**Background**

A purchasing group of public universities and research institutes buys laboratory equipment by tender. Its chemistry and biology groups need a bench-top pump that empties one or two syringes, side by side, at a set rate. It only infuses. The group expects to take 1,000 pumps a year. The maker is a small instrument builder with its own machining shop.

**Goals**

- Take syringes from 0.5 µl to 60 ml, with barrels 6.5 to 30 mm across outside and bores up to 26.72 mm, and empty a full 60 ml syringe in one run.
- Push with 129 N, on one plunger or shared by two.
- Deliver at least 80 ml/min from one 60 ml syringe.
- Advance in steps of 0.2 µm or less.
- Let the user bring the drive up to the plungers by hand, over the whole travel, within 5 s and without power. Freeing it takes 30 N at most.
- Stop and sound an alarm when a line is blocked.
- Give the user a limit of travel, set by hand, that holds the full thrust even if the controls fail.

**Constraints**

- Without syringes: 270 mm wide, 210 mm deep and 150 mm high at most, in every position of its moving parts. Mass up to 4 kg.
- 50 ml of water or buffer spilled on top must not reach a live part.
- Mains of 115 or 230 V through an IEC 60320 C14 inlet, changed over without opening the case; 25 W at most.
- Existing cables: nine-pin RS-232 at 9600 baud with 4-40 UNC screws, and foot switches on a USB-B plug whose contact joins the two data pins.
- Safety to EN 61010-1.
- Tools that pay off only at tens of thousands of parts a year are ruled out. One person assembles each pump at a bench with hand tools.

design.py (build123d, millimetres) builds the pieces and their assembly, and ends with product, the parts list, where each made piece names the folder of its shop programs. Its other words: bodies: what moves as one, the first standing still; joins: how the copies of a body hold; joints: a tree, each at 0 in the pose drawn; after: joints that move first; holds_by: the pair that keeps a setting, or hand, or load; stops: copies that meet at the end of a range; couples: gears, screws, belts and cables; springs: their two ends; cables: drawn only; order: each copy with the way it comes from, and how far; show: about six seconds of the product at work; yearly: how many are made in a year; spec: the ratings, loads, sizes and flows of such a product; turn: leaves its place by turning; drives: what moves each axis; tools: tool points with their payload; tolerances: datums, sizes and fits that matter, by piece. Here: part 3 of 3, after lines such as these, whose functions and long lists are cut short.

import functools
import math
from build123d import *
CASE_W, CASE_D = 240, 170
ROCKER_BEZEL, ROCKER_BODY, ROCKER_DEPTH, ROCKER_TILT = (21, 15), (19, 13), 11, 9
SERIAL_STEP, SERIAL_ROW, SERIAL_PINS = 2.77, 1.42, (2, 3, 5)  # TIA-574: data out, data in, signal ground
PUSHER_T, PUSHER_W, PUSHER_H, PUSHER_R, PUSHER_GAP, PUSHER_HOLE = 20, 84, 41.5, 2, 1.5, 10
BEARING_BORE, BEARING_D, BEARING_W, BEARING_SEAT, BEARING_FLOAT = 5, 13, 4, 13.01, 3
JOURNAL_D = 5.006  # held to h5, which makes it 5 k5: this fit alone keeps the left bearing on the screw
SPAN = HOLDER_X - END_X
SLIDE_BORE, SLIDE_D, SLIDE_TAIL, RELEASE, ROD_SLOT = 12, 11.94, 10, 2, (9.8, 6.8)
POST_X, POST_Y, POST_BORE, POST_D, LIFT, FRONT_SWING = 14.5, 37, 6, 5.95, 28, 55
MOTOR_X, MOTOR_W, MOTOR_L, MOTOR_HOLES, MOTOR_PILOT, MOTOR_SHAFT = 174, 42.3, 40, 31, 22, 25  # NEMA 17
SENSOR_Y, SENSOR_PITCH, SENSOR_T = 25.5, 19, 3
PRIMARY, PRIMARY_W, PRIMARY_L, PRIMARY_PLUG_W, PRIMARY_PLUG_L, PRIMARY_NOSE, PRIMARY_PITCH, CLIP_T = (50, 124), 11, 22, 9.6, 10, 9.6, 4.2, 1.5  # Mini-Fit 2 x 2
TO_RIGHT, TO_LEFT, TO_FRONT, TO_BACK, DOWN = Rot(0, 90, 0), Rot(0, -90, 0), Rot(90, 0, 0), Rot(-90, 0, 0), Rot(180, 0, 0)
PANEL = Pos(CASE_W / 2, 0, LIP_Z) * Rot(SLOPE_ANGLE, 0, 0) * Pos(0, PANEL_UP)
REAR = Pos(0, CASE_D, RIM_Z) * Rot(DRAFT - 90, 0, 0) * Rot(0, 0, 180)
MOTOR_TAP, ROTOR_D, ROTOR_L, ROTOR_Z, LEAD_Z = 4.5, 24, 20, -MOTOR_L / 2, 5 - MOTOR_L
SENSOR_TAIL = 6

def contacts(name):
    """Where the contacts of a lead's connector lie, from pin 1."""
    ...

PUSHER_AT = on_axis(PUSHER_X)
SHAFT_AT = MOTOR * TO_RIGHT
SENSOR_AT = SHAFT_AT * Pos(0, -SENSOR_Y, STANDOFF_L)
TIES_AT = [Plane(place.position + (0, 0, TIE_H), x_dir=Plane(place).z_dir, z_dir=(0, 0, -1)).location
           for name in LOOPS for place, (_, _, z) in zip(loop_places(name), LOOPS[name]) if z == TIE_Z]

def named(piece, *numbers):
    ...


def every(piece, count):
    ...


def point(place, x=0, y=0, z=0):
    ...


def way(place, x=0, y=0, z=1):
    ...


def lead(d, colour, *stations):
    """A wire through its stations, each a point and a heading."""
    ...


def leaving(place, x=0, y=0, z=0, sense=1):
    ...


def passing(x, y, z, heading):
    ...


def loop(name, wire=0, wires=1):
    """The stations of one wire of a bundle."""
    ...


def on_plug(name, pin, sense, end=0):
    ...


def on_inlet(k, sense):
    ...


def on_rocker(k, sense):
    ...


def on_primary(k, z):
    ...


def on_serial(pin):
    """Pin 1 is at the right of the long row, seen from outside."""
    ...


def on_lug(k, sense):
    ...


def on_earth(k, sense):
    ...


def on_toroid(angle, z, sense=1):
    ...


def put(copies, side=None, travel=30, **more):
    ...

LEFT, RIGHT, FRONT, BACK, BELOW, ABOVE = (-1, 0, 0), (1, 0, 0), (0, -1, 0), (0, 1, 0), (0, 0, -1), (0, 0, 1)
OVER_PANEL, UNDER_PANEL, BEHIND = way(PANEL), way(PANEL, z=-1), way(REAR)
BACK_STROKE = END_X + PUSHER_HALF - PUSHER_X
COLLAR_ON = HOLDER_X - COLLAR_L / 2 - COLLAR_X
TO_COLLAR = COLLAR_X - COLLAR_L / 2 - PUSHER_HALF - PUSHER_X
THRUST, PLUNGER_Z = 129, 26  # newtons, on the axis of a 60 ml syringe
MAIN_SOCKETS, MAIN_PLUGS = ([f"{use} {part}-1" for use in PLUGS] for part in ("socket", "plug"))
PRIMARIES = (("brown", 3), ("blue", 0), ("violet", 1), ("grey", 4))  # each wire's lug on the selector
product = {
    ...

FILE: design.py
    # 0.117 micrometres a microstep: 1.5 mm / (200 steps x 32 x 2). 160 mm/min is 213 rpm of the motor.
    # The ratings are at the nut: 129 N on the plungers is 160 to 170 N there, with the bushes' friction of 0.08 to 0.1, and about 180 N from one syringe in the front groove.
    # Each pump's motor current is calibrated to stall at the peak: 0.093 N m with the thread's friction at 0.1; that is 210 N at 0.13 and 390 N at 0.04.
    # For small syringes the controller sets less current, by the syringe chosen on the keypad.
    # After a stall the controller sounds the alarm and backs the screw off, which unloads the nut. It runs backward only at half the calibrated current.
    # The thrust bearing takes the infusion's load, and the right 695 (static rating 430 N) what pushes the other way.
    # The flanks push the half nut out with 0.048 of its load, so its 20.6 N spring holds 430 N without any help from friction, and the motor stalls first.
    # A thumb frees it with 24 N, and with about 52 N under the rated load.
    "drives": [{"joint": "pusher", "by": ["Stepper-1", "Stepper rotor-1"], "rated": 185, "peak": 250, "speed": 2.7}],
    # Two full 60 ml syringes, which lie mostly on the holder
    "tools": [{"on": "Pusher-1", "at": point(PUSHER_AT, PUSHER_T / 2, 0, PLUNGER_Z), "payload_kg": 0.2}],
    # The primaries have the trade's colours: one runs from blue to grey, the other from violet to brown.
    # For 115 V the selector joins blue to violet and grey to brown; for 230 V it joins grey to violet.
    # The selector comes with its leads soldered, sleeved and ended in their plugs, which pass through its opening.
    # Earth: inlet pin to its own screw in the shell, on bare metal, and on to the stud in the bottom plate.
    # 21 V, 0.7 A at most: the 15 V secondary, by the supply plug to the main board's 1.25 A fuse and rectifier; feeds the stepper driver.
    # 5 V, 0.3 A: the main board's step-down converter; feeds controller, display, keypad, sensor and ports.
    # Stepper, 0.35 A a phase: DRV8825 in fast decay on the main board, four wires to the motor plug. No brake: the screw locks itself.
    # Stall sensor: three wires to a controller input. Stop key: keypad lead to the controller, which disables the driver.
    # RS-232: three wires from the MAX232 to pins 2, 3 and 5. Foot switch, on the USB-B socket, behind a TVS array: three wires from the port board.
    # The display's eight wires and the keypad's fourteen are each one sleeved lead
    "cables": [
        lead(2, "brown", on_inlet(0, 1), passing(39, 130, 44, (-0.6, 0, 0.8)), on_rocker(0, -1)),
        lead(2, "blue", on_inlet(1, 1), passing(25, 131, 47, ABOVE), on_rocker(2, -1)),
        lead(2, "brown", on_rocker(1, 1), passing(52, 135, 46, (0.7, 0, -0.7)), passing(63, 141, 31, (0.5, 0.5, -0.7)), on_lug(3, -1)),
        lead(2, "blue", on_rocker(3, 1), passing(57, 134, 54, (0.8, 0, -0.6)), passing(76, 141, 35, (0.2, 0.3, -0.9)), on_lug(0, -1)),
        lead(2, "#7fb52a", on_inlet(2, 1), passing(37, 129, 27, BELOW), on_earth(0, -1)),
        lead(2, "#7fb52a", on_earth(0, 1), *loop("earth"), on_earth(1, -1)),
        lead(1.4, "black", on_lug(2, 1), passing(79, 146, 40, (0.5, -0.3, 0.8)), passing(69.5, 145, 51, LEFT), passing(60, 146, 40, (0.5, 0.3, -0.8)), on_lug(5, -1)),
        *[lead(1.4, colour, on_lug(lug, 1), *loop("primary", k, 4), on_primary(k, PRIMARY_PLUG_L)) for k, (colour, lug) in enumerate(PRIMARIES)],
        *[lead(1.4, colour, on_primary(k, -PRIMARY_L), passing(80 + 2 * (k // 2), 116, 18 + 4 * (k % 2), FRONT), on_toroid(35 - 6 * (k // 2), 10 + 4 * (k % 2), -1))
          for k, (colour, _) in enumerate(PRIMARIES)],
        *[lead(1.6, "red", on_toroid(-5 - 10 * k, 26), on_plug("supply", 2 - k, -1)) for k in range(2)],
        *[lead(1.3, colour, leaving(SHAFT_AT * Pos((1.5 - k) * 2, -MOTOR_W / 2 - 2, LEAD_Z) * TO_FRONT), *loop("motor", k, 4), on_plug("motor", k + 1, -1)) for k, colour in enumerate(("red", "orange", "yellow", "black"))],
        *[lead(1.1, colour, leaving(SENSOR_AT * Pos(0, -SENSOR_TAIL, SENSOR_T / 2 + contacts("sensor")[k]) * TO_FRONT), *loop("sensor", k, 3), on_plug("sensor", k + 1, -1)) for k, colour in enumerate(("red", "white", "black"))],
        *[lead(1.1, colour, on_serial(pin), *loop("serial", k, 3), on_plug("serial", pin, -1)) for k, (pin, colour) in enumerate(zip(SERIAL_PINS, ("yellow", "orange", "black")))],
        *[lead(1.1, colour, on_plug("trigger", k + 1, 1, end=1), *loop("trigger", k, 3), on_plug("trigger", k + 1, -1)) for k, colour in enumerate(("red", "white", "black"))],
        lead(3, "grey", on_plug("display", None, 1, end=1), *loop("display"), on_plug("display", None, -1)),
        lead(3.2, "grey", on_plug("keypad", None, 1, end=1), *loop("keypad"), on_plug("keypad", None, -1)),
    ],
    "order": [
        {"group": "pusher", "steps": [
            put("Pusher-1"), put("Nut spring-1", FRONT, 70), put("Nut slide-1", FRONT, 60), put("Release button-1", FRONT, 10),
            put(named("Bush", 1, 3), LEFT, 10), put(named("Bush", 2, 4), RIGHT, 10)]},
        # The bearings are pressed onto the screw by a sleeve on their inner rings, and then only slide into the blocks
        {"group": "spindle", "steps": [
            put("@pusher"), put("Lead screw-1", RIGHT, 100, aside=dict.fromkeys(("Nut slide-1", "Release button-1"), [0, RELEASE, 0])),
            put(["Bearing outer ring-1", "Bearing inner ring-1"], LEFT, 15), put(["Bearing outer ring-2", "Bearing inner ring-2"], RIGHT, 35)]},
        {"group": "holder", "steps": [
            put("Holder-1"), put(every("Dowel", 2), BELOW, 12),
            put(every("Clamp post", 2), BELOW, 40), put(every("Clamp arm", 2), ABOVE, 12), put(every("Clamp knob", 2), ABOVE, 10),
            put(every("Clamp spring", 2), BELOW, 50), put(every("Spring retainer", 2), BELOW, 25)]},
        # The endless belt is hung on the large pulley on the bench, and goes into the holder with it
        {"group": "belt", "steps": [put("Screw pulley-1"), put("Belt-1", LEFT, 10)]},
        # A spanner holds the thrust nut from below, and the pulley is turned until the screw's end float is gone; its set screw is tightened last
        {"group": "head", "steps": [
            put("End block-1"), put("Key magnet-1", BELOW, 12),
            put(every("Guide rod", 2), RIGHT, 15), put(named("Rod set screw", 1, 2), BELOW, 12), put("@spindle", RIGHT, 120),
            put("Safety collar-1", RIGHT, 40), put("Collar screw-1", ABOVE, 15), put("@holder", RIGHT, 40), put(named("Rod set screw", 3, 4), BELOW, 12),
            put(["Thrust bearing-1", "Thrust race-1"], path=[[26, 0, 0], [0, 0, -25]]), put("@belt", path=[[21.7, 0, 0], [0, 0, -25]]),
            put("Hub set screw-1", BELOW, 15), put("Thrust nut-1", path=[[9, 0, 0], [0, 0, -25]]), put(["Deck seal-1", *every("Screw seal", 2)], BELOW, 60)]},
        {"group": "wheel", "steps": [put("Motor pulley-1"), put("Sensor disc-1", LEFT, 10)]},
        {"group": "drive", "steps": [
            put("Motor bracket-1"), put(every("Sensor pillar", 2), LEFT, 12), put(["Stepper-1", "Stepper rotor-1"], LEFT, 30), put(every("Motor screw", 4), RIGHT, 10),
            put("@wheel", RIGHT, 25), put("Hub set screw-2", BELOW, 10), put("Stall sensor-1", FRONT, 20), put(every("Sensor screw", 2), RIGHT, 10)]},
        {"group": "display", "steps": [put(["Display board-1", "Display bezel-1", "Display glass-1"]), put("Display header-1", UNDER_PANEL, 10)]},

        {"group": "keypad", "steps": [
            put("Key board-1"), put(["Power lamp-1", "Stop lamp-1", *every("Run lamp", 2)], OVER_PANEL, 10), put("Keypad socket-2", UNDER_PANEL, 10),
            put("Key spacer-1", OVER_PANEL, 10), put("Window pane-1", OVER_PANEL, 10), put("Keypad overlay-1", OVER_PANEL, 10)]},
        {"group": "port", "steps": [put("Port board-1"), put(["USB socket-1", "Signal socket-2"], ABOVE, 10), put("Signal plug-2", ABOVE, 10)]},
        {"group": "inlet", "steps": [put(["Inlet-1", *every("Inlet pin", 2), "Earth pin-1"])]},
        {"group": "drawer", "steps": [put("Fuse drawer-1"), put(every("Fuse", 2), way(REAR, 0, 1, 0), 12)]},
        {"group": "main board", "steps": [put("Main board-1"), put(MAIN_SOCKETS, ABOVE, 10)]},
        {"group": "floor", "steps": [
            put("Bottom plate-1"), put([*every("Standoff", 4), "Earth stud-1"], BELOW, 15), put("Transformer bolt-1", BELOW, 50), put("Transformer pad-1", ABOVE, 50),
            put("Transformer-1", ABOVE, 50), put("Transformer pad-2", ABOVE, 15), put("Transformer dish-1", ABOVE, 15), put("Locknut-1", ABOVE, 15),
            put("Primary clip-1", ABOVE, 15), put("Primary socket-1", LEFT, 20),
            put("@main board", ABOVE, 15), put(every("Board screw", 4), ABOVE, 10), put("Star washer-2", ABOVE, 15), put("Earth lug-2", ABOVE, 15), put("Earth nut-1", ABOVE, 15),
            put(MAIN_PLUGS, ABOVE, 10), put("Primary plug-1", LEFT, 12)]},
        put("Shell-1"), put(every("Cable tie", len(TIES_AT)), BELOW, 70),
        put(["Selector-1", "Selector slider-1"], BEHIND, 20), put(["Power switch-1", "Rocker-1"], BEHIND, 25), put("Switch plug-1", path=[way(REAR, z=-8), [0, 0, -60]]),
        put("@inlet", BEHIND, 30), put("@drawer", BEHIND, 20),
        put("Serial socket-1", BEHIND, 15), put([*every("Inlet screw", 2), *every("Selector screw", 2), *every("Jack screw", 2)], BEHIND, 12),
        put("@head", ABOVE, 45), put([*every("End block screw", 2), *every("Holder screw", 4)], BELOW, 70), put("Inlet plug-1", path=[way(REAR, z=-8), [0, 0, -60]]),
        # The small pulley's open end enters the belt's hanging loop as the bracket is pushed against both dowels, which square it within 0.15 degrees.
        put("@drive", path=[[-9, 0, 0], [0, 0, -70]]), put(every("Bracket screw", 2), BELOW, 70),
        put(every("Display stud", 4), OVER_PANEL, 20), put(every("Display spacer", 4), path=[way(PANEL, z=-14.5), [0, 0, -60]]),
        put("@display", path=[way(PANEL, z=-10), [0, 0, -70]]), put(every("Display nut", 4), UNDER_PANEL, 8), put("@keypad", OVER_PANEL, 15),
        put(["Display plug-2", "Keypad plug-2"], UNDER_PANEL, 10),
        put("@port", path=[[0, -12, 0], [0, 0, -30]]), put(every("Port screw", 2), BELOW, 20),
        put("Star washer-1", BELOW, 20), put("Earth lug-1", BELOW, 20), put("Earth screw-1", BELOW, 20),
        put("@floor", BELOW, 50), put(every("Plate screw", 4), BELOW, 12), put(every("Foot", 4), BELOW, 10), put("Hex key-1", BACK, 70),
    ],
    "show": [
        {"move": {"power": 2 * ROCKER_TILT, "release": RELEASE, "collar": COLLAR_ON, "front clamp.slide": LIFT, "rear clamp.slide": LIFT}, "seconds": 0.7},
        {"move": {"pusher": BACK_STROKE, "front clamp.turn": FRONT_SWING}, "seconds": 1.2},
        {"move": {"front clamp.slide": 0, "rear clamp.slide": 0, "release": 0}, "seconds": 0.7},
        {"move": {"pusher": TO_COLLAR + COLLAR_ON}, "seconds": 3.5, "steady": True},
    ],
    "tolerances": {"Lead screw": {"features": [{"at": [JOURNAL_D / 2, 0, z], "size": "h5"} for z in (-BEARING_W / 2, SPAN + BEARING_W / 2)]}},
    "spec": {
        "size": [CASE_W, CASE_D + 6, 112], "grams": 3200, "volts": 230, "watts": 25,  # the depth is over the serial socket
        "loads": [{"on": "Pusher-1", "newtons": THRUST, "way": LEFT, "at": point(PUSHER_AT, PUSHER_T / 2, 0, PLUNGER_Z)}],
    },
}
